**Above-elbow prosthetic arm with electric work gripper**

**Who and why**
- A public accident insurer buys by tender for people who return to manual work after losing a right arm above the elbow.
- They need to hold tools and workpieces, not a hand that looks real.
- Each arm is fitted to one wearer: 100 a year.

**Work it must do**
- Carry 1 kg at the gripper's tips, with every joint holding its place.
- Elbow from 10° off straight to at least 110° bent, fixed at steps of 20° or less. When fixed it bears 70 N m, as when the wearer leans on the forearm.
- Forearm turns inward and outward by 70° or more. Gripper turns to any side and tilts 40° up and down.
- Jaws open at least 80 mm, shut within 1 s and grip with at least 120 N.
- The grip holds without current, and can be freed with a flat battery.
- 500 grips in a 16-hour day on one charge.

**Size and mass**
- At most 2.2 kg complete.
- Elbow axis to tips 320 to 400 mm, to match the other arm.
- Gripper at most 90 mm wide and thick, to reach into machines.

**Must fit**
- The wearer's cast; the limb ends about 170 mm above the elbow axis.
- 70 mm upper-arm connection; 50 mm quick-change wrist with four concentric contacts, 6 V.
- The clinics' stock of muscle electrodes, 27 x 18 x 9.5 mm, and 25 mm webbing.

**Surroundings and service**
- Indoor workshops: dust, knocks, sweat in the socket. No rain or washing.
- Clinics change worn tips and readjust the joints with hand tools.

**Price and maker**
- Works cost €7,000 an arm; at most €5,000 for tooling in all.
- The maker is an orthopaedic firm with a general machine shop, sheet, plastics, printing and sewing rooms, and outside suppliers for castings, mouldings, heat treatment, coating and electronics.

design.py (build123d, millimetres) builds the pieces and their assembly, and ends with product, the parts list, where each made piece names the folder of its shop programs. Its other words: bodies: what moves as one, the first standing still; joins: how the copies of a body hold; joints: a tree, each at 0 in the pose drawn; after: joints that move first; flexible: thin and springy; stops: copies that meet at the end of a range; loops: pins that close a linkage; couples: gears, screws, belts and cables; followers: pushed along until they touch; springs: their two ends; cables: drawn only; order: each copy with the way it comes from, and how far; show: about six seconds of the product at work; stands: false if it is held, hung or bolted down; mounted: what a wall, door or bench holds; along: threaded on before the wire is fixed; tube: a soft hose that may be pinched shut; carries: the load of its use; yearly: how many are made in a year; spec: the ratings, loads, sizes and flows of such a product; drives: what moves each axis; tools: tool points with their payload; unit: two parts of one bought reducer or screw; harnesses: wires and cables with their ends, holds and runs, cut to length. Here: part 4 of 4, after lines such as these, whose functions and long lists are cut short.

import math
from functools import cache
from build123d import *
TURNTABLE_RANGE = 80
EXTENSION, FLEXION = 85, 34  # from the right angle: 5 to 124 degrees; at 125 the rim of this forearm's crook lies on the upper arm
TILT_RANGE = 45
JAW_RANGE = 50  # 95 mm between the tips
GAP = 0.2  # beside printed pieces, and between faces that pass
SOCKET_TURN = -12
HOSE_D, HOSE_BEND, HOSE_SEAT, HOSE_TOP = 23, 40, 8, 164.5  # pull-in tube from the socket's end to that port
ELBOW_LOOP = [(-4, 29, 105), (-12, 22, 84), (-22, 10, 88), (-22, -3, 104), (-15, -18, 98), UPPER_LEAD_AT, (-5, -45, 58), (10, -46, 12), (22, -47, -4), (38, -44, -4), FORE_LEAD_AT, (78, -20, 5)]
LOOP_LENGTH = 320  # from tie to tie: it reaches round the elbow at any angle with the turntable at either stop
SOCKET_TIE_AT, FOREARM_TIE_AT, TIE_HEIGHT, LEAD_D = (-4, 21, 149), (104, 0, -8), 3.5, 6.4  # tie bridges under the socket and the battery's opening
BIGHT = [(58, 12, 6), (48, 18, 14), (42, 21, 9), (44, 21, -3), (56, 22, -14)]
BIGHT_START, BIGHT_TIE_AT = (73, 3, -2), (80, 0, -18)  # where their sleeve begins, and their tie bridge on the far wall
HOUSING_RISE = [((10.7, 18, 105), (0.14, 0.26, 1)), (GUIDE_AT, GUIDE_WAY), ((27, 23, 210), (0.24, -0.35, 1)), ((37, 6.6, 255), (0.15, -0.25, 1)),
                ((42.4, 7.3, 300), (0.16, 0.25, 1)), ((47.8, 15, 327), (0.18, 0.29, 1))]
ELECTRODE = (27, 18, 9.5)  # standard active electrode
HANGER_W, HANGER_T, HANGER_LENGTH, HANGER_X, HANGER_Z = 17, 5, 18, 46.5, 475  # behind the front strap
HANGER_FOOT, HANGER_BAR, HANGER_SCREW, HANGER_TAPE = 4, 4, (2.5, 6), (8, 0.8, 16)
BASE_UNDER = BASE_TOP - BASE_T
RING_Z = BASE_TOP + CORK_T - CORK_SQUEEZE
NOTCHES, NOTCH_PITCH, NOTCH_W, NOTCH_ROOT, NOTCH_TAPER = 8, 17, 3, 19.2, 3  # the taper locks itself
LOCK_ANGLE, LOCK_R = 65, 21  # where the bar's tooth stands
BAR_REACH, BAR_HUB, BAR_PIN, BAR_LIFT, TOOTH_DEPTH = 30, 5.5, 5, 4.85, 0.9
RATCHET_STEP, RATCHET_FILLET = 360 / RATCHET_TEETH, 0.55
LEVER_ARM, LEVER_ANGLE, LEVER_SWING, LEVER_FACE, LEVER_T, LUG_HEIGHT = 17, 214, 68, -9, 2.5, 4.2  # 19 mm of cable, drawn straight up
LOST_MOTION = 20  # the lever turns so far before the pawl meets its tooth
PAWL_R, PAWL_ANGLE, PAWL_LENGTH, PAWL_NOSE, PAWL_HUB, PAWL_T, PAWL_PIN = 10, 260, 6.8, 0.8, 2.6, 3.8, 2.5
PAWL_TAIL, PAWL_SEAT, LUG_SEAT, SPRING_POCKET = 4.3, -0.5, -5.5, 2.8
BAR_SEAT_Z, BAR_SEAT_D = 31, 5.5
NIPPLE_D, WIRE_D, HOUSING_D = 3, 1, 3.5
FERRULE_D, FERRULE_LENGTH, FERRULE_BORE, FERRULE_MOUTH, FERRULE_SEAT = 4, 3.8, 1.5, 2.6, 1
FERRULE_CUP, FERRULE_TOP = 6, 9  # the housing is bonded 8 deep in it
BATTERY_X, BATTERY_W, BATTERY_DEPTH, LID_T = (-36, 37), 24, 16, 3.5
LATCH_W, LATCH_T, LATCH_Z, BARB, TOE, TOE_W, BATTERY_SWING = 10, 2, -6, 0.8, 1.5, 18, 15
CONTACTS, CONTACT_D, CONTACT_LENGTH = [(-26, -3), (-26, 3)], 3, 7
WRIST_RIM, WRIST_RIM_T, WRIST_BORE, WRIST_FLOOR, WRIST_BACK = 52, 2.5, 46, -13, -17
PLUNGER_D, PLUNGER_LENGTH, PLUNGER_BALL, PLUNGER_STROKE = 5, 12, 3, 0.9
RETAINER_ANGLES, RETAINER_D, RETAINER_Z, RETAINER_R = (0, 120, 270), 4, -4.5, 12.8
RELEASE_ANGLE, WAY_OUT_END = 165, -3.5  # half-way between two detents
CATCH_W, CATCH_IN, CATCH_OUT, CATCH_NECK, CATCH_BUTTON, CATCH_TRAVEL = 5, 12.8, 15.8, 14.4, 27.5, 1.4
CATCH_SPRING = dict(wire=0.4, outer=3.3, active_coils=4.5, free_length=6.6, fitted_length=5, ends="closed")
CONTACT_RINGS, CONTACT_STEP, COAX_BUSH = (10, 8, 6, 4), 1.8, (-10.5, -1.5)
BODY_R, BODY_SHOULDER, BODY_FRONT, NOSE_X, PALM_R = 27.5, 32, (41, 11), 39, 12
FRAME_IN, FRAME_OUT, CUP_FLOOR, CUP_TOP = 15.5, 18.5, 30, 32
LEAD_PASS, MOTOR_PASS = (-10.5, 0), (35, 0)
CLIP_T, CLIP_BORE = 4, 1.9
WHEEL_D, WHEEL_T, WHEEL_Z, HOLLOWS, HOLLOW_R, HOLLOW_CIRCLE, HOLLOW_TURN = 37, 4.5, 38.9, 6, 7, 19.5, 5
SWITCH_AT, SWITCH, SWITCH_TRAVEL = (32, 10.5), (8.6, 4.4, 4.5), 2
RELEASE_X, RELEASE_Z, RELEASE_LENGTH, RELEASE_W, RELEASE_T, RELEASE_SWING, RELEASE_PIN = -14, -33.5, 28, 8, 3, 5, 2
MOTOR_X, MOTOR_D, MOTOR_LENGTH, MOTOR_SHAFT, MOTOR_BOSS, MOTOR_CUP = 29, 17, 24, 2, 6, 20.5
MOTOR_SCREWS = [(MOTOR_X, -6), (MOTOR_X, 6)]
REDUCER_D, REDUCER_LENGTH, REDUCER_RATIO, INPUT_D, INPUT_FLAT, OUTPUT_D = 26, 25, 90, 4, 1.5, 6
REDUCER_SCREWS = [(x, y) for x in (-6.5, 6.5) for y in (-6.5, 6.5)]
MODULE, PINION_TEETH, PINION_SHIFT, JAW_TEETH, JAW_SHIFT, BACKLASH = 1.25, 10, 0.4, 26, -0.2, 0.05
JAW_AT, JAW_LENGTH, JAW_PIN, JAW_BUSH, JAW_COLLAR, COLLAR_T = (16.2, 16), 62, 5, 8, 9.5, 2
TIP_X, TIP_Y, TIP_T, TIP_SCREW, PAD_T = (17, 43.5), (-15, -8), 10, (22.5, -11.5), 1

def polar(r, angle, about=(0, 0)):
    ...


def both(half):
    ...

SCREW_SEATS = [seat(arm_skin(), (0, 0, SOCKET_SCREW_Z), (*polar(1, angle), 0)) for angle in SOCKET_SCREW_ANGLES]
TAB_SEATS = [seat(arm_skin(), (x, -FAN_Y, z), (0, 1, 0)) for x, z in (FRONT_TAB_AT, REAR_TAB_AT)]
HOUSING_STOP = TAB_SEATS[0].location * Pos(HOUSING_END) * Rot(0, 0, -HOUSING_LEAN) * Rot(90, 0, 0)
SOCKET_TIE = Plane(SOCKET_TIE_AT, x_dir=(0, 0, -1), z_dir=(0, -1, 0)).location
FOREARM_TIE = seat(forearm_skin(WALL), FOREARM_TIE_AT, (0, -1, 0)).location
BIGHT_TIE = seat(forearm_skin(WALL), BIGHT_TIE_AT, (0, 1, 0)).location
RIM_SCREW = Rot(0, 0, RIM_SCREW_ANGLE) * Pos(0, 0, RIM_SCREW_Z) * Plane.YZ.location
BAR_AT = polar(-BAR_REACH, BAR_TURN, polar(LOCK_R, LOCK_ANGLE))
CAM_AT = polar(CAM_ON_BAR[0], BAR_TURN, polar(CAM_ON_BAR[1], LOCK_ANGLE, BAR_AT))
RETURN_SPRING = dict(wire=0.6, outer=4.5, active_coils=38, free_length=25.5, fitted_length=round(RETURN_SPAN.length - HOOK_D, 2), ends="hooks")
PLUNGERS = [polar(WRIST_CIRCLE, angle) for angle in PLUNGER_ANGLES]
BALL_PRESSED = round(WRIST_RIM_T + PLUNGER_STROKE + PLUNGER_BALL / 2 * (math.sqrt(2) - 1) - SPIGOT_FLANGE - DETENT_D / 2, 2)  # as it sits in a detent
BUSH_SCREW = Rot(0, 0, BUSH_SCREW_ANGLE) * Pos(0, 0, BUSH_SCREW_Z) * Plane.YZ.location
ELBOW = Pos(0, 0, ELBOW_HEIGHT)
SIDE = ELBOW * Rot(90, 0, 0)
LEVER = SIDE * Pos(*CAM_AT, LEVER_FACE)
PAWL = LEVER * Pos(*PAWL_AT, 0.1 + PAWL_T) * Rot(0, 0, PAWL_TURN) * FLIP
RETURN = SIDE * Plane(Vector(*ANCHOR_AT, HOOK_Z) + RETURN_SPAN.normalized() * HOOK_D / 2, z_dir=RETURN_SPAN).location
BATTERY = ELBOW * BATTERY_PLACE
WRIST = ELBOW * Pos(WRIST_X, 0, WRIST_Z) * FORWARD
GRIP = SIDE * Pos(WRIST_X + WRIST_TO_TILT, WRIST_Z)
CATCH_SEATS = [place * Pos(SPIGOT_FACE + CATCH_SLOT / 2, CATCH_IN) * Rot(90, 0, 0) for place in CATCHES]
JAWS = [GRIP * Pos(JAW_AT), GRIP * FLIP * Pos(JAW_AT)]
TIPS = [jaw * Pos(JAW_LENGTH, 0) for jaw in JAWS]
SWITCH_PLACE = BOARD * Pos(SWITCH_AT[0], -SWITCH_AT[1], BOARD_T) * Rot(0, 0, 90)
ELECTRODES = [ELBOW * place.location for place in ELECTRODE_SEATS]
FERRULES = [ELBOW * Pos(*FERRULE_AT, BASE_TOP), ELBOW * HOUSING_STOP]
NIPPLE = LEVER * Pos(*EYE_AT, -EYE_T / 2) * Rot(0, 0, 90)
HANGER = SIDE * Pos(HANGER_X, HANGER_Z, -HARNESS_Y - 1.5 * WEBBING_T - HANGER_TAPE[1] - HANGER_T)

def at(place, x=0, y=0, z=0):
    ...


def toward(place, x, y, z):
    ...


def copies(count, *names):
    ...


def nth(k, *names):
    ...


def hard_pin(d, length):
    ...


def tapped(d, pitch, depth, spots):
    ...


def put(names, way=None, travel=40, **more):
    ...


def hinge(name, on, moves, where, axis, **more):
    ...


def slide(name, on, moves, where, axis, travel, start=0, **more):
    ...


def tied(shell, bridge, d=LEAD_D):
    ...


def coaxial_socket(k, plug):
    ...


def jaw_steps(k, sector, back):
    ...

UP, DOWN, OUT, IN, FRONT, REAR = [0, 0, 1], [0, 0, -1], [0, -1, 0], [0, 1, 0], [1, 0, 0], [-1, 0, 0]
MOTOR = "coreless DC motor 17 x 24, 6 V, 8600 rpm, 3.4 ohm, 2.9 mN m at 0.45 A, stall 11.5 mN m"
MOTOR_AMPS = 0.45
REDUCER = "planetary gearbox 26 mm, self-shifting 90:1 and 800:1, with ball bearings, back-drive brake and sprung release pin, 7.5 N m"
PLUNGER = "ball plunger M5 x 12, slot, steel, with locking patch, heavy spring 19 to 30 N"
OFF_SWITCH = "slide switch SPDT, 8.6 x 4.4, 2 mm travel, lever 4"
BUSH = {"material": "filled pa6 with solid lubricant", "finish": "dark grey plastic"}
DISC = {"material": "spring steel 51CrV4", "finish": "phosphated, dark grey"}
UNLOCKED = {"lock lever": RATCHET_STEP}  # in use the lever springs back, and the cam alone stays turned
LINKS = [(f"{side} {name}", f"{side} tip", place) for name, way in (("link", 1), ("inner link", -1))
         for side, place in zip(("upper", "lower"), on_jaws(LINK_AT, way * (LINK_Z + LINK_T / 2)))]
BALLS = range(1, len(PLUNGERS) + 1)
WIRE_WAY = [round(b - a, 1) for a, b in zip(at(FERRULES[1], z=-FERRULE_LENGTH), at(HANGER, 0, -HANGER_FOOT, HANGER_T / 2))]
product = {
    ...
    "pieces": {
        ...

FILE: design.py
        "Harness strap": {"bought": "polyester webbing 25 x 1.2, 0.62 m", "material": "fabric", "finish": "#8e9db4 fabric", "grams": 14.5},
        "Rear strap": {"bought": "polyester webbing 25 x 1.2, 0.75 m", "material": "fabric", "finish": "#8e9db4 fabric", "grams": 17},
        "Hanger tape": {"bought": "polyester webbing 8 x 0.8, 0.05 m", "material": "fabric", "finish": "#8e9db4 fabric", "grams": 0.25},

        "Buckle": {"bought": "ladder-lock buckle for 25 mm webbing, acetal", "material": "pom", "finish": "white plastic", "grams": 3},
        "Pull-in tube": {"bought": "spiral hose 20 x 23, smooth bore, 0.11 m", "material": "TPU", "finish": "black plastic", "grams": 13, "tube": HOSE_D},
        "Front strap": {"bought": "elastic webbing 25 x 1.2, 0.19 m", "material": "fabric", "finish": "#8e9db4 fabric", "grams": 4.7},
        "Cable nipple": {"bought": "barrel nipple 3 x 4, soldered on 1 mm wire rope", "material": "brass", "finish": "brass", "grams": 0.22},
        "Cross strap": {"bought": "elastic webbing 25 x 1, 0.1 m", "material": "fabric", "finish": "#8e9db4 fabric", "grams": 2},
        "Electrode": {"bought": "myoelectric electrode 27 x 18 x 9.5, 6 V 1 mA, with lead and rubber suspension legs", "material": "ABS", "finish": "beige plastic", "grams": 4.5},
        "Battery": {"bought": "clip-in NiMH battery pack 6 V 300 mAh, with resettable fuse", "material": "ABS", "finish": "#c4a084 plastic", "grams": 65},
        "Battery contact": {"bought": "spring contact pin 3 x 8, 1.5 mm stroke, 3 A, with lead", "material": "brass", "finish": "gold", "grams": 0.3},
        "Coaxial plug": {"bought": "wrist coaxial plug, 4 slip contacts, 2 A", "material": "PBT", "finish": "black plastic", "grams": 10},
        "Coaxial bush": {"bought": "wrist coaxial socket, 4 slip contacts, 2 A, with leads", "material": "PBT", "finish": "black plastic", "grams": 5},
        "Motor": {"bought": MOTOR, "material": "steel", "finish": "blackened steel", "grams": 26.4, "threads": tapped(2, 0.4, 4, [(0, y) for _, y in MOTOR_SCREWS])},
        "Motor shaft": {"bought": MOTOR, "material": "steel", "finish": "steel", "grams": 0.6},
        "Reducer": {"bought": REDUCER, "material": "steel", "finish": "steel", "grams": 60, "threads": tapped(2.5, 0.45, 5, REDUCER_SCREWS)},
        **{name: {"bought": REDUCER, "material": "hardened steel", "finish": "steel", "grams": grams}
           for name, grams in (("Reducer input", 2), ("Reducer output", 8), ("Reducer pin", 0.6))},
        "Belt": {"bought": "round drive belt 1.5 mm, endless, 114 long", "material": "polyurethane", "finish": "green", "grams": 0.25, "flexible": True},
        "Switch body": {"bought": OFF_SWITCH, "material": "zinc steel", "finish": "zinc steel", "grams": 0.37},
        "Switch knob": {"bought": OFF_SWITCH, "material": "pom", "finish": "black plastic", "grams": 0.04},
        "Ball plunger body": {"bought": PLUNGER, "material": "mild steel", "finish": "blackened steel", "grams": 1.4,
                              "threads": [{"male": True, "d": PLUNGER_D, "pitch": 0.8, "from": [0, 0, -PLUNGER_LENGTH], "to": [0, 0, 0]}]},
        "Ball plunger ball": {"bought": PLUNGER, "material": "hardened steel", "finish": "hardened steel", "grams": 0.11},
        "Bumper": {"bought": "rubber bumper 6 x 3 with stud M3 x 5", "material": "rubber", "finish": "black rubber", "grams": 0.5,
                   "threads": [{"male": True, "d": 3, "pitch": 0.5, "from": [0, 0, 0], "to": [0, 0, -5]}]},
        "Turntable bush": {"bought": "flanged composite bush 8 x 10 x 9.5, flange 15", "material": "mild steel strip with sintered bronze and PTFE lining",
                           "finish": "tin-plated steel", "grams": 2.75},
        "Elbow bush": {"bought": "flanged plain bush 16 x 18 x 12, flange 24, plastic", "grams": 1.22, **BUSH},
        "Pinion bush": {"bought": "flanged plain bush 6 x 8 x 6, flange 12, plastic", "grams": 0.3, **BUSH},
        "Turntable disc spring": {"bought": "disc spring DIN 2093 A, 16 x 8.2 x 0.9, squeezed to 0.99 high, 1010 N", "grams": 1.05, **DISC},
        "Tilt disc spring": {"bought": "disc spring DIN 2093 A, 8 x 4.2 x 0.4, squeezed to 0.45 high, 210 N", "grams": 0.11, **DISC},
        "Clutch wave washer": {"bought": "wave spring washer for bearing 624, 12.6 x 10 x 0.2, 15 N", "material": "spring steel", "finish": "blackened steel", "grams": 0.07, "flexible": True},
        "Jaw shell insert": {"bought": "INSERT M3x6", "finish": "brass"},
        "Socket washer": {"bought": "ISO7089 M4", "finish": "blackened steel"},
        "Socket screw": {"bought": "ISO7380 M4x6 with locking patch", "finish": "blackened steel"},
        "Tab screw": {"bought": "ISO7380 M4x10 with locking patch", "finish": "blackened steel"},
        "Wheel cover screw": {"bought": "ISO4762 M2x6 with locking patch", "finish": "blackened steel"},
        **{name: {"bought": f"{standard} 10.9 with locking patch", "finish": "zinc steel"} for name, standard in {
            "Yoke screw": "ISO10642 M4x12", "Cage screw": "ISO10642 M3x10", "Fork screw": "ISO10642 M3x8", "Frame screw": "ISO10642 M3x10",
            "Friction screw": "ISO7380 M4x8"}.items()},
        **{name: {"bought": f"{standard} with locking patch", "finish": "stainless steel"} for name, standard in {
            "Pivot screw": "ISO10642 M4x16", "Insert screw": "ISO4762 M3x16", "Motor screw": "ISO10642 M2x5", "Reducer screw": "ISO10642 M2.5x6",
            "Pulley set screw": "ISO4026 M2x3", "Bush set screw": "ISO4026 M2x3", "Jaw shell screw": "ISO4762 M3x12", "Hook screw": "ISO10642 M3x16", "Tip screw": "ISO7380 M3x8",
            "Elbow cover screw": "ISO7380 M3x8", "Rim screw": "ISO10642 M2x6", "Hanger set screw": "ISO4026 M2.5x6", "Board cover screw": "ISO4762 M2x8"}.items()},
        **{name: {"bought": standard, "finish": "stainless steel"} for name, standard in {
            "Stud washer": "ISO7089 M8", "Lock nut": "ISO7040 M8", "Release lever pin": "ISO2338 2x14", "Clutch clip": "DIN6799 8",
            "Battery frame screw": "TAPPING 2.9x6.5"}.items()},
        **{name: hard_pin(*size) for name, size in {
            "Turntable stop pin": (5, 16), "Flexion stop pin": (6, 40), "Bar pin": (5, 24), "Cam spindle": (4, 26),
            "Retainer pin": (4, 10), "Jaw pin": (5, 40), "Sector dowel": (4, 12), "Link pin": (4, 36), "Carrier pin": (4, 20), "Tip link pin": (4, 26)}.items()},
    },
    "bodies": {
        "upper arm": ["Upper shell-1"],
        "elbow": copies(1, "Cork disc", "Stud", "Lock nut", "Base plate", "Turntable stop pin", "Yoke", "Flexion stop pin", "Bumper", "Elbow cover", "Rim screw",
                        "Cable ferrule", "Lock cage", "Cage plate", "Bar pin", "Bar spring", "Anchor pin", "Return spring")
        + copies(2, "Stud washer", "Turntable disc spring", "Elbow bush", "Elbow cover screw") + copies(4, "Yoke screw", "Cage screw"),
        "locking bar": ["Locking bar-1"],
        "lock lever": copies(1, "Lock lever", "Cam spindle", "Pawl pin", "Pawl spring", "Cable nipple") + ["Anchor pin-2"],
        "ratchet": ["Ratchet cam-1"],
        "pawl": ["Pawl-1"],
        "forearm": copies(1, "Lock sector", "Elbow shaft", "Saddle", "Forearm shell", "Battery frame", "Ejector spring", "Battery", "Wrist ring",
                          "Coaxial plug", "Coupling insert") + copies(2, "Sleeve", "Pivot cap", "Pivot screw", "Battery contact", "Battery frame screw")
        + copies(3, "Insert screw", "Retainer pin") + copies(len(BALLS), "Ball plunger body"),
        **{f"detent {k}": [f"Ball plunger ball-{k}"] for k in BALLS},
        "fork": copies(1, "Coupling spigot", "Coaxial bush", "Bush set screw") + copies(2, "Fork half", "Tilt bush", "Catch spring") + copies(4, "Fork screw"),
        **{f"catch {k}": [f"Wrist catch-{k}"] for k in (1, 2)},
        "gripper": copies(1, "Drive frame", "Board frame", "Gripper back", "Palm guard", "Pressure plate", "Motor", "Reducer", "Belt", "Pinion bush",
                          "Wheel cover", "Wheel cover screw", "Control board", "Switch body", "Board cover", "Release lever pin")
        + copies(2, "Friction washer", "Friction screw", "Motor screw", "Jaw pin", "Link pin", "Board cover screw")
        + copies(3, "Post") + copies(4, "Reducer screw", "Tilt disc spring") + copies(6, "Frame screw"),
        "motor rotor": copies(1, "Motor shaft", "Motor pulley") + ["Pulley set screw-2"],
        "reducer input": copies(1, "Reducer input", "Reducer pulley", "Pulley set screw", "Clutch wave washer", "Clutch clip"),
        "hand wheel": copies(1, "Clutch disc", "Hand wheel"),
        "pinion": copies(1, "Reducer output", "Pinion"),
        **{body: members for k, side, sector in ((1, "upper", "Drive sector-1"), (2, "lower", "Idle sector-1")) for body, members in {
            f"{side} jaw": [sector, *nth(k, "Jaw core", "Jaw bush", "Tip bush", "Sector dowel", "Jaw shell", "Jaw shell screw", "Jaw shell insert", "Hook screw", "Grip insert")],
            f"{side} tip": [*nth(k, "Tip carrier", "Carrier pin", "Tip link pin", "Tip", "Tip pad"), f"Tip screw-{2 * k - 1}", f"Tip screw-{2 * k}"],
            f"{side} link": [f"Link-{k}"], f"{side} inner link": [f"Link-{k + 2}"]}.items()},
        "release lever": ["Release lever-1"],
        "release pin": ["Reducer pin-1"],
        "switch": ["Switch knob-1"],
    },
    "joins": [
        *[[a, b, "glue"] for a, b in (("Turntable ring-1", "Upper shell-1"), ("Cable ferrule-1", "Base plate-1"), ("Cable ferrule-2", "Upper shell-1"),
                                     ("Saddle-1", "Forearm shell-1"), ("Wrist ring-1", "Forearm shell-1"), ("Ejector spring-1", "Battery frame-1"),
                                     ("Release lever pin-1", "Board cover-1"), ("Hand wheel-1", "Clutch disc-1"),
                                     *[(pin, "Battery frame-1") for pin in copies(2, "Battery contact")], *[nth(k, "Tip pad", "Tip") for k in (1, 2)],
                                     *[nth(k, "Grip insert", "Jaw core") for k in (1, 2)])],
        *[[name, "Harness strap-1", "sew"] for name in ("Buckle-1", "Front strap-1", "Hanger tape-1")],
        *[[name, "Rear strap-1", "sew"] for name in ("Tab-2", "Cross strap-1")],
        ["Buckle-1", "Rear strap-1", "clamp"],
        *[[name, "Front strap-1", "sew"] for name in ("Tab-1", "Cross strap-1")],
        *[[name, "Inner socket-1", "snap"] for name in copies(2, "Electrode")],
        ["Battery-1", "Battery frame-1", "snap"],
        ["Switch body-1", "Control board-1", "solder"],
        *[[pin, host, "press"] for host, pins in {
            "Inner socket-1": ["Pull-in tube-1"], "Turntable ring-1": ["Turntable bush-1"], "Base plate-1": ["Turntable stop pin-1"], "Yoke-1": ["Flexion stop pin-1", *copies(2, "Elbow bush")],
            "Lock cage-1": ["Bar pin-1", "Anchor pin-1"], "Lock lever-1": ["Cam spindle-1", "Pawl pin-1", "Anchor pin-2"],
            "Coupling insert-1": copies(3, "Retainer pin"), "Drive frame-1": copies(2, "Jaw pin", "Link pin"),
            "Board frame-1": ["Pinion bush-1"], **{f"Fork half-{k}": [f"Tilt bush-{k}"] for k in (1, 2)},
            "Drive sector-1": nth(1, "Jaw bush", "Sector dowel"), "Idle sector-1": nth(2, "Jaw bush", "Sector dowel"),
            **{f"Jaw core-{k}": nth(k, "Jaw bush", "Tip bush", "Sector dowel") for k in (1, 2)}, **{f"Jaw shell-{k}": nth(k, "Jaw shell insert") for k in (1, 2)},
            **{f"Tip carrier-{k}": nth(k, "Carrier pin", "Tip link pin") for k in (1, 2)}}.items() for pin in pins],
    ],
    "joints": [
        hinge("turntable", "upper arm", "elbow", at(ELBOW, z=RING_Z), UP, range=both(TURNTABLE_RANGE), holds_by=["Cork disc-1", "Turntable ring-1"]),
        # Unlocked, the forearm swings freely; the wearer throws or lifts it to its angle.
        hinge("elbow", "elbow", "forearm", at(ELBOW), OUT, range=[-EXTENSION, FLEXION], after=UNLOCKED, holds_by=["Locking bar-1", "Lock sector-1"]),
        # It turns without end. At the release angle, with both catches pressed, the gripper can be pulled out; its 0.8 of lift there is no joint
        hinge("wrist", "forearm", "fork", at(WRIST), FRONT, holds_by=["Ball plunger ball-1", "Coupling spigot-1"]),
        hinge("tilt", "fork", "gripper", at(GRIP), OUT, range=both(TILT_RANGE), holds_by=["Friction washer-2", "Fork half-2"]),
        hinge("jaws", "gripper", "upper jaw", at(JAWS[0]), OUT, range=[0, JAW_RANGE]),
        hinge("lower jaw", "gripper", "lower jaw", at(JAWS[1]), OUT),
        *[hinge(f"{side} tip", f"{side} jaw", f"{side} tip", at(tip), OUT) for side, tip in zip(("upper", "lower"), TIPS)],
        *[hinge(link, "gripper", link, at(place), OUT) for link, _, place in LINKS],
        hinge("pinion", "gripper", "pinion", at(GRIP), OUT),
        hinge("reducer input", "gripper", "reducer input", at(GRIP, z=CUP_FLOOR), OUT),
        hinge("wheel clutch", "reducer input", "hand wheel", at(GRIP, z=WHEEL_Z), OUT, holds_by=["Clutch wave washer-1", "Clutch disc-1"]),
        hinge("motor rotor", "gripper", "motor rotor", at(GRIP, MOTOR_X, 0, CUP_FLOOR), OUT),
        hinge("lock lever", "elbow", "lock lever", at(LEVER), IN, range=[0, LEVER_SWING]),
        # The ratchet rides on the lever's spindle. The pawl takes it along on the pull, and the bar's nose keeps it on the return
        hinge("ratchet", "lock lever", "ratchet", at(SIDE, *CAM_AT), IN, holds_by=["Pawl-1", "Ratchet cam-1"]),
        hinge("pawl", "lock lever", "pawl", at(PAWL), IN, range=[-12, 20]),
        hinge("locking bar", "elbow", "locking bar", at(SIDE, *BAR_AT), OUT, range=[0, BAR_LIFT + 1]),
        *[slide(f"detent {k}", "forearm", f"detent {k}", at(WRIST, *spot, WRIST_RIM_T), REAR, PLUNGER_STROKE, start=-BALL_PRESSED) for k, spot in enumerate(PLUNGERS, 1)],
        *[slide(f"catch {k}", "fork", f"catch {k}", at(place), toward(place, 0, 0, 1), CATCH_TRAVEL) for k, place in enumerate(CATCH_SEATS, 1)],
        hinge("release lever", "gripper", "release lever", at(GRIP, RELEASE_X, 0, RELEASE_Z), DOWN, range=[0, RELEASE_SWING], holds_by="hand"),  # the reducer's pin returns it
        slide("release pin", "pinion", "release pin", at(GRIP, z=-FRAME_IN), OUT, 1.8),
        slide("switch", "gripper", "switch", at(SWITCH_PLACE, z=SWITCH[2]), toward(SWITCH_PLACE, 1, 0, 0), SWITCH_TRAVEL, holds_by=["Switch knob-1", "Switch body-1"]),
    ],
    "stops": [
        *[{"joint": "turntable", "at": end, "between": ["Turntable stop pin-1", "Turntable ring-1"]} for end in both(TURNTABLE_RANGE)],
        {"joint": "elbow", "at": -EXTENSION, "between": ["Lock sector-1", "Bumper-1"]},
        {"joint": "elbow", "at": FLEXION, "between": ["Lock sector-1", "Flexion stop pin-1"]},
        *[{"joint": f"catch {k}", "at": end, "between": [f"Wrist catch-{k}", "Coupling spigot-1"]} for k in (1, 2) for end in (0, CATCH_TRAVEL)],
        *[{"joint": "tilt", "at": end, "between": ["Fork half-2", "Board frame-1"]} for end in both(TILT_RANGE)],
        {"joint": "jaws", "at": 0, "between": ["Tip pad-1", "Tip pad-2"]},
        {"joint": "jaws", "at": JAW_RANGE, "between": ["Jaw core-1", "Tip carrier-1"]},
        *[{"joint": "lock lever", "at": end, "between": ["Anchor pin-2", "Lock cage-1"]} for end in (0, LEVER_SWING)],
        *[{"joint": "release lever", "at": end, "between": ["Release lever-1", "Board cover-1"]} for end in (0, RELEASE_SWING)],
        *[{"joint": "switch", "at": end, "between": ["Switch knob-1", "Switch body-1"]} for end in (0, SWITCH_TRAVEL)],
    ],
    "loops": [{"between": [link, tip], "at": at(place, JAW_LENGTH), "axis": OUT} for link, tip, place in LINKS],
    "couples": [
        {"follows": "lower jaw", "drive": "jaws", "ratio": -1, "between": ["Idle sector-1", "Drive sector-1"]},
        {"follows": "pinion", "drive": "jaws", "ratio": -JAW_TEETH / PINION_TEETH, "between": ["Pinion-1", "Drive sector-1"]},
        {"follows": "reducer input", "drive": "pinion", "ratio": REDUCER_RATIO, "between": ["Reducer input-1", "Reducer output-1"], "unit": True},  # high gear only
        {"follows": "motor rotor", "drive": "reducer input", "between": ["Motor pulley-1", "Reducer pulley-1"], "belt": "Belt-1"},
    ],
    "followers": [
        {"joint": "locking bar", "between": ["Locking bar-1", "Ratchet cam-1"], "toward": -1},
        {"joint": "pawl", "between": ["Pawl-1", "Ratchet cam-1"], "toward": 1},
        *[{"joint": f"detent {k}", "between": [f"Ball plunger ball-{k}", "Coupling spigot-1"], "toward": -1} for k in BALLS],
        {"joint": "release pin", "between": ["Reducer pin-1", "Release lever-1"], "toward": -1},
    ],
    "springs": [
        {"copy": "Bar spring-1", "from": ["elbow", at(ELBOW, z=BASE_UNDER)], "to": ["locking bar", at(ELBOW, z=BAR_SEAT_Z)]},
        {"copy": "Return spring-1", "from": ["elbow", at(RETURN)], "to": ["lock lever", at(RETURN, z=RETURN_SPRING["fitted_length"])]},
        {"copy": "Pawl spring-1", "from": ["lock lever", at(PAWL, LUG_SEAT, -PAWL_TAIL, PAWL_T / 2)], "to": ["pawl", at(PAWL, PAWL_SEAT, -PAWL_TAIL, PAWL_T / 2)]},
        *[{"copy": f"Catch spring-{k}", "from": ["fork", at(place, z=CATCH_SPRING["fitted_length"])], "to": [f"catch {k}", at(place)]} for k, place in enumerate(CATCH_SEATS, 1)],
    ],
    # Low gear 6400:1 at 45%: 8.3 N m at 0.45 A, and 17.7 N m (140 N on each tip) at the board's limit of 0.95 A.
    # High gear 720:1: 62 degrees a second, or 134 mm/s between the tips.
    "drives": [{"joint": "jaws", "by": ["Motor-1", "Motor shaft-1"], "rated": 8.3, "peak": 17.7, "speed": 62, "brake": True}],
    "tools": [{"on": "Tip-2", "at": at(TIPS[1], TIP_X[1] - 8, TIP_Y[0]), "payload_kg": 1}],
    # One rail: 6 V from the battery, 0.45 A at work and 0.95 A at the board's limit, through the wrist's slip contacts to J1 of the control board.
    # Motor: the board's bridge, by the motor leads on J2. Electrodes: 6 V, 1 mA, from the coaxial plug; their signals pass the wrist to the dividers behind J1.
    # The slide switch cuts the bridge's supply. The pack has its own fuse, and is taken out to charge when the arm is taken off.
    # The lock's Bowden wire runs in one length from its nipple in the lever to the hanger's set screw, where it is set to the wearer;
    # it is listed as bare wire, lined housing and bare wire.
    "cables": [
        {"d": WIRE_D, "finish": "stainless steel", "through": [
            ["lock lever", at(NIPPLE), toward(NIPPLE, 1, 0, 0)], ["elbow", at(FERRULES[0], z=-FERRULE_LENGTH), toward(FERRULES[0], 0, 0, 1)]]},
        {"d": HOUSING_D, "finish": "#b0a488 plastic", "through": [
            *[["elbow", at(FERRULES[0], z=z), UP] for z in (FERRULE_SEAT, FERRULE_TOP)],
            *[["upper arm", at(ELBOW, *point), way] for point, way in HOUSING_RISE],
            *[["upper arm", at(FERRULES[1], z=z), toward(FERRULES[1], 0, 0, -1)] for z in (FERRULE_TOP, FERRULE_SEAT)]]},
        {"d": WIRE_D, "finish": "stainless steel", "through": [
            ["upper arm", at(FERRULES[1], z=-FERRULE_LENGTH), WIRE_WAY], ["upper arm", at(HANGER, 0, -HANGER_FOOT, HANGER_T / 2), WIRE_WAY],
            ["upper arm", at(HANGER, z=HANGER_T / 2), UP], ["upper arm", at(HANGER, 0, HANGER_LENGTH / 2, HANGER_T / 2), UP]]},
    ],
    "harnesses": [
        {"name": "Electrode leads", "after": "@socket",
         "ends": {**{f"electrode{k}": {"on": f"Electrode-{k}", "by": "lead", "at": at(place, x, -ELECTRODE[0] / 2, 6.5), "out": toward(place, 0, -1, 0),
                                      "row": toward(place, 0, 0, 1), "pitch": 1} for k, place, x in zip((1, 2), ELECTRODES, both(-5.5))},
                  **{f"plug{k}": {**coaxial_socket(k, "JST ZH 3"), "keyed": "numbered 1 and 2"} for k in (1, 2)}},
         "holds": {"arm": {**tied("Inner socket-1", SOCKET_TIE), "after": "Electrode-2"}, "forearm": tied("Forearm shell-1", FOREARM_TIE)},
         "runs": [["electrode1", 85, "arm"], ["electrode2", 85, "arm"],
                  {"via": ["arm", LOOP_LENGTH, *[at(ELBOW, *point) for point in ELBOW_LOOP], "forearm"], "cover": "white sleeve"},
                  ["forearm", 115, at(ELBOW, 140, 18, -6), "plug1"], ["forearm", 115, at(ELBOW, 138, 16, -30), "plug2"]],
         "cables": [{"kind": "3x0.08 grey flex cable", "d": 3, "from": f"electrode{k}", "to": f"plug{k}",
                     "cores": [[net, pin, pin, colour, 0.001] for pin, net, colour in (("1", "+6V", "red"), ("2", signal, "white"), ("3", "GND", "black"))]}
                    for k, signal in ((1, "CLOSE"), (2, "OPEN"))]},
        {"name": "Battery leads", "after": "@battery frame",
         "ends": {**{pole: {"on": pin, "by": "lead", "at": at(BATTERY, *spot, -BATTERY_DEPTH - CONTACT_LENGTH), "out": toward(BATTERY, 0, 0, -1)}
                     for pole, pin, spot in zip(("plus", "minus"), copies(2, "Battery contact"), CONTACTS)},
                  "plug": coaxial_socket(0, "JST PH 2")},
         "holds": {"sleeve": {"at": at(ELBOW, *BIGHT_START), "along": [-1, 0.3, 0]}, "wall": tied("Forearm shell-1", BIGHT_TIE, LEAD_D / 2)},
         "runs": [["plus", 20, "sleeve"], ["minus", 20, "sleeve"],
                  {"via": ["sleeve", 95, *[at(ELBOW, *point) for point in BIGHT], "wall"], "cover": "white sleeve"},
                  ["wall", 140, at(ELBOW, 125, -6, -36), "plug"]],
         "wires": [["+6V", "plus.1", "plug.1", "AWG26 silicone red", MOTOR_AMPS], ["GND", "minus.1", "plug.2", "AWG26 silicone black", MOTOR_AMPS]]},
        {"name": "Wrist leads", "after": "@board",
         "ends": {"bush": {"on": "Coaxial bush-1", "by": "lead", "at": at(WRIST, z=COAX_BUSH[1]), "out": FRONT, "row": IN, "pitch": 0.9},
                  "board": {"board": "Control board-1", "ref": "J1", "fitted_in_place": True}},
         "holds": {"frame": {"by": "Gripper back-1", "at": at(GRIP, *LEAD_PASS, CLIP_T / 2 - FRAME_IN), "along": IN}},
         "runs": [{"via": ["bush", 38, at(GRIP, -BODY_R), "frame"], "cover": "sleeve"},
                  ["frame", 42, at(GRIP, -8, 1.5, -26), at(GRIP, 0, 3.3, -26), at(GRIP, 11, 10, -26), "board"]],
         "wires": [[net, f"bush.{pin}", f"board.{pin}", f"AWG28 flex {colour}", amps] for pin, net, colour, amps in (
             (1, "+6V", "red", MOTOR_AMPS), (2, "GND", "black", MOTOR_AMPS), (3, "OPEN", "white", 0.001), (4, "CLOSE", "yellow", 0.001))]},
        {"name": "Motor leads", "after": "@board",
         "ends": {"motor": {"on": "Motor-1", "by": "lead", "at": at(GRIP, *MOTOR_PASS, CUP_FLOOR - MOTOR_LENGTH), "out": IN, "row": UP, "pitch": 2},
                  "board": {"board": "Control board-1", "ref": "J2"}},
         "runs": [["motor", 33.5, at(GRIP, *MOTOR_PASS, -FRAME_OUT), "board"]],
         "wires": [["M2", "motor.1", "board.1", "AWG28 flex black", MOTOR_AMPS], ["M1", "motor.2", "board.2", "AWG28 flex red", MOTOR_AMPS]]},
    ],
    "order": [
        {"group": "lever", "steps": [put("Lock lever-1"), put(["Cam spindle-1", "Anchor pin-2"], OUT), put("Cable nipple-1", OUT), put("Pawl spring-1", toward(PAWL, 1, 0, 0), 8),
                                     put("Pawl-1", path=[toward(PAWL, 1, 0, 0), [0, -30, 0]]), put("Pawl pin-1", OUT), put("Ratchet cam-1", OUT)]},
        put("Lock cage-1"), put(["Bar pin-1", "Anchor pin-1"], OUT), put("@lever", OUT), put("Return spring-1", OUT), put("Locking bar-1", OUT),
        put("Cage plate-1", OUT), put("Bar spring-1", UP), put("Stud-1", UP), put("Base plate-1", UP), put(copies(4, "Cage screw"), UP),
        {"group": "yoke", "steps": [put("Yoke-1"), put("Elbow bush-1", OUT), put("Elbow bush-2", IN), put("Bumper-1", FRONT), put("Flexion stop pin-1", OUT, 50),
                                    put("Lock sector-1", UP, 60)]},
        put("@yoke", toward(SIDE, *polar(-1, LOCK_ANGLE), 0), 60), put(copies(4, "Yoke screw"), UP), put("Turntable stop pin-1", UP),
        put("Elbow cover-1", DOWN, 90), put(copies(2, "Elbow cover screw"), DOWN), put("Rim screw-1", toward(RIM_SCREW, 0, 0, 1)),
        put("Cable ferrule-1", UP), put("Sleeve-1", OUT), put("Sleeve-2", IN),
        {"group": "forearm", "steps": [put("Forearm shell-1"), put("Saddle-1", path=[[-24, 0, 0], [-24, 0, 6], [-50, 0, 0]]), put("Wrist ring-1", FRONT)]},
        put("@forearm", [0.92, 0, -0.39], 90), put("Elbow shaft-1", OUT, 70), put("Pivot cap-1", OUT), put("Pivot screw-1", OUT),
        put("Pivot cap-2", IN), put("Pivot screw-2", IN),
        *[put(name, UP) for name in ("Cork disc-1", "Thrust ring-1", "Turntable ring-1", "Turntable bush-1", "Stud washer-1", *copies(2, "Turntable disc spring"), "Stud washer-2", "Lock nut-1")],
        put("Upper shell-1", UP), put("Cable ferrule-2", path=[[20 * v for v in toward(HOUSING_STOP, *way)] for way in ((0, 0, 1), (0, -1, 0))]),
        {"group": "socket", "steps": [put("Inner socket-1"), *[put(f"Electrode-{k}", toward(place, 0, 0, 1), 20) for k, place in enumerate(ELECTRODES, 1)]]},
        put("@socket", toward(Rot(0, 0, SOCKET_TURN), 0, 1, 0.3), 150, turn={"at": at(ELBOW * Rot(0, 0, SOCKET_TURN), 0, 68, 234), "axis": toward(Rot(0, 0, SOCKET_TURN), -1, 0, 0), "angle": 70}),
        put("Pull-in tube-1", in_place="threaded"),
        *[put(f"Setting nut-{k}", toward(place.location, 0, 0, -1), 20) for k, place in enumerate(SCREW_SEATS + TAB_SEATS, 1)],
        *[put(name, toward(place.location, 0, 0, 1)) for k, place in enumerate(SCREW_SEATS, 1) for name in nth(k, "Socket washer", "Socket screw")],
        *[put(name, toward(place.location, 0, 0, 1)) for k, place in enumerate(TAB_SEATS, 1) for name in nth(k, "Tab", "Tab screw")],
        # The straps are laid on by hand and sewn
        {"group": "buckle", "steps": [put("Buckle-1"), put("Harness strap-1", in_place="threaded")]},
        {"group": "hanger", "steps": [put("Cable hanger-1"), put("Hanger tape-1", in_place="threaded"), put("Hanger set screw-1", FRONT)]},
        put("Front strap-1", in_place="threaded"), put("@buckle", UP), put("Rear strap-1", in_place="threaded"), put("Cross strap-1", OUT), put("@hanger", IN),
        {"group": "battery frame", "steps": [put("Battery frame-1"), put([*copies(2, "Battery contact"), "Ejector spring-1"], toward(BATTERY, 0, 0, 1))]},
        put("@battery frame", toward(BATTERY, 0, 0, 1)), put(copies(2, "Battery frame screw"), toward(BATTERY, 0, 0, 1)), put("Coaxial plug-1", FRONT),
        {"group": "coupling", "steps": [put("Coupling insert-1"),
                                        *[put(f"Retainer pin-{k}", toward(WRIST, *polar(1, angle), 0), 20) for k, angle in enumerate(RETAINER_ANGLES, 1)],
                                        *[put(nth(k, "Ball plunger body", "Ball plunger ball"), REAR) for k in BALLS]]},
        put("@coupling", FRONT), put(copies(3, "Insert screw"), FRONT),
        *[{"group": f"jaw shell {k}", "steps": [put(f"Jaw shell-{k}"), put(f"Jaw shell insert-{k}", way)]} for k, way in ((1, DOWN), (2, UP))],
        {"group": "upper jaw", "steps": jaw_steps(1, "Drive sector-1", UP)},
        {"group": "lower jaw", "steps": jaw_steps(2, "Idle sector-1", DOWN)},
        {"group": "inner frame", "steps": [put("Board frame-1"), put("Pinion bush-1", OUT)]},
        *[{"group": f"fork half {k}", "steps": [put(f"Fork half-{k}"), put(f"Tilt bush-{k}", way)]} for k, way in ((1, IN), (2, OUT))],
        {"group": "clutch", "steps": [put("Reducer pulley-1"), put("Clutch disc-1", OUT), put("Clutch wave washer-1", OUT), put("Clutch clip-1", REAR)]},
        {"group": "board", "steps": [put("Control board-1"), put(["Switch body-1", "Switch knob-1"], IN)]},
        {"group": "gripper", "steps": [
            put("Drive frame-1"), put(copies(2, "Jaw pin", "Link pin"), IN),
            put(copies(1, "Reducer", "Reducer input", "Reducer output", "Reducer pin"), IN, 60), put(copies(4, "Reducer screw"), OUT),
            put(copies(1, "Motor", "Motor shaft"), IN, 60), put(copies(2, "Motor screw"), OUT),
            put(copies(3, "Post"), IN), put(copies(3, "Frame screw"), OUT), put("@upper jaw", IN), put("@lower jaw", IN), put("Pinion-1", IN),
            put(["Gripper back-1", "Palm guard-1"], IN), put("@inner frame", IN), put(copies(6, "Frame screw")[3:], IN),
            put("Friction washer-1", IN), put("@fork half 2", IN), put("Friction washer-2", IN), put("Pressure plate-1", IN),
            put(copies(2, "Tilt disc spring"), IN), put(copies(4, "Tilt disc spring")[2:], IN), put(copies(2, "Friction screw"), IN),
            put("@fork half 1", OUT), put(copies(2, "Catch spring"), REAR), put(copies(2, "Wrist catch"), REAR),
            put("Coupling spigot-1", REAR), put(copies(4, "Fork screw"), REAR), put("Coaxial bush-1", REAR),
            put("Bush set screw-1", toward(WRIST * BUSH_SCREW, 0, 0, 1), 12),
            put("@clutch", OUT), put("Pulley set screw-1", FRONT, 12), put("Motor pulley-1", OUT), put("Pulley set screw-2", FRONT, 12),
            put("Belt-1", in_place="wound"),  # stretched over the rims
            put("Hand wheel-1", OUT), put("Wheel cover-1", OUT), put("Wheel cover screw-1", OUT),
            put("@board", IN), put("Board cover-1", IN), put(copies(2, "Board cover screw"), IN), put("Release lever-1", IN), put("Release lever pin-1", UP)]},
        put("@gripper", FRONT, turn={"at": at(WRIST), "axis": FRONT, "angle": RELEASE_ANGLE}),
        put("Battery-1", toward(BATTERY, 1, 0, 0.4), turn={"at": at(BATTERY, BATTERY_X[0] - GAP, 0, -LID_T), "axis": OUT, "angle": BATTERY_SWING}),
    ],
    "show": [
        {"move": {"lock lever": LEVER_SWING, "ratchet": -LOST_MOTION}, "seconds": 0.3},
        {"move": {"lock lever": 0, "ratchet": RATCHET_STEP}, "seconds": 0.2},
        {"move": {"elbow": -4 * NOTCH_PITCH, "jaws": JAW_RANGE, "tilt": -20}, "seconds": 1.3},
        {"move": {"jaws": 12}, "seconds": 0.8},
        {"move": {"elbow": NOTCH_PITCH, "tilt": 25, "turntable": -35}, "seconds": 1.4},
        {"move": {"lock lever": LEVER_SWING, "ratchet": RATCHET_STEP - LOST_MOTION}, "seconds": 0.3},
        {"move": {"lock lever": 0, "ratchet": 2 * RATCHET_STEP}, "seconds": 0.2},
        {"move": {"wrist": 90, "jaws": JAW_RANGE, "tilt": 0}, "seconds": 1},
        {"move": {"wrist": 0, "jaws": 0, "turntable": 0}, "seconds": 1.3},
    ],
    "carries": [{"on": ["Tip-2"], "newtons": 10}],
    "spec": {"grams": 2000,
             "volts": 6, "loads": [{"joint": "elbow", "newton_metres": 70}, {"joint": "jaws", "newton_metres": 17.7}]},
}
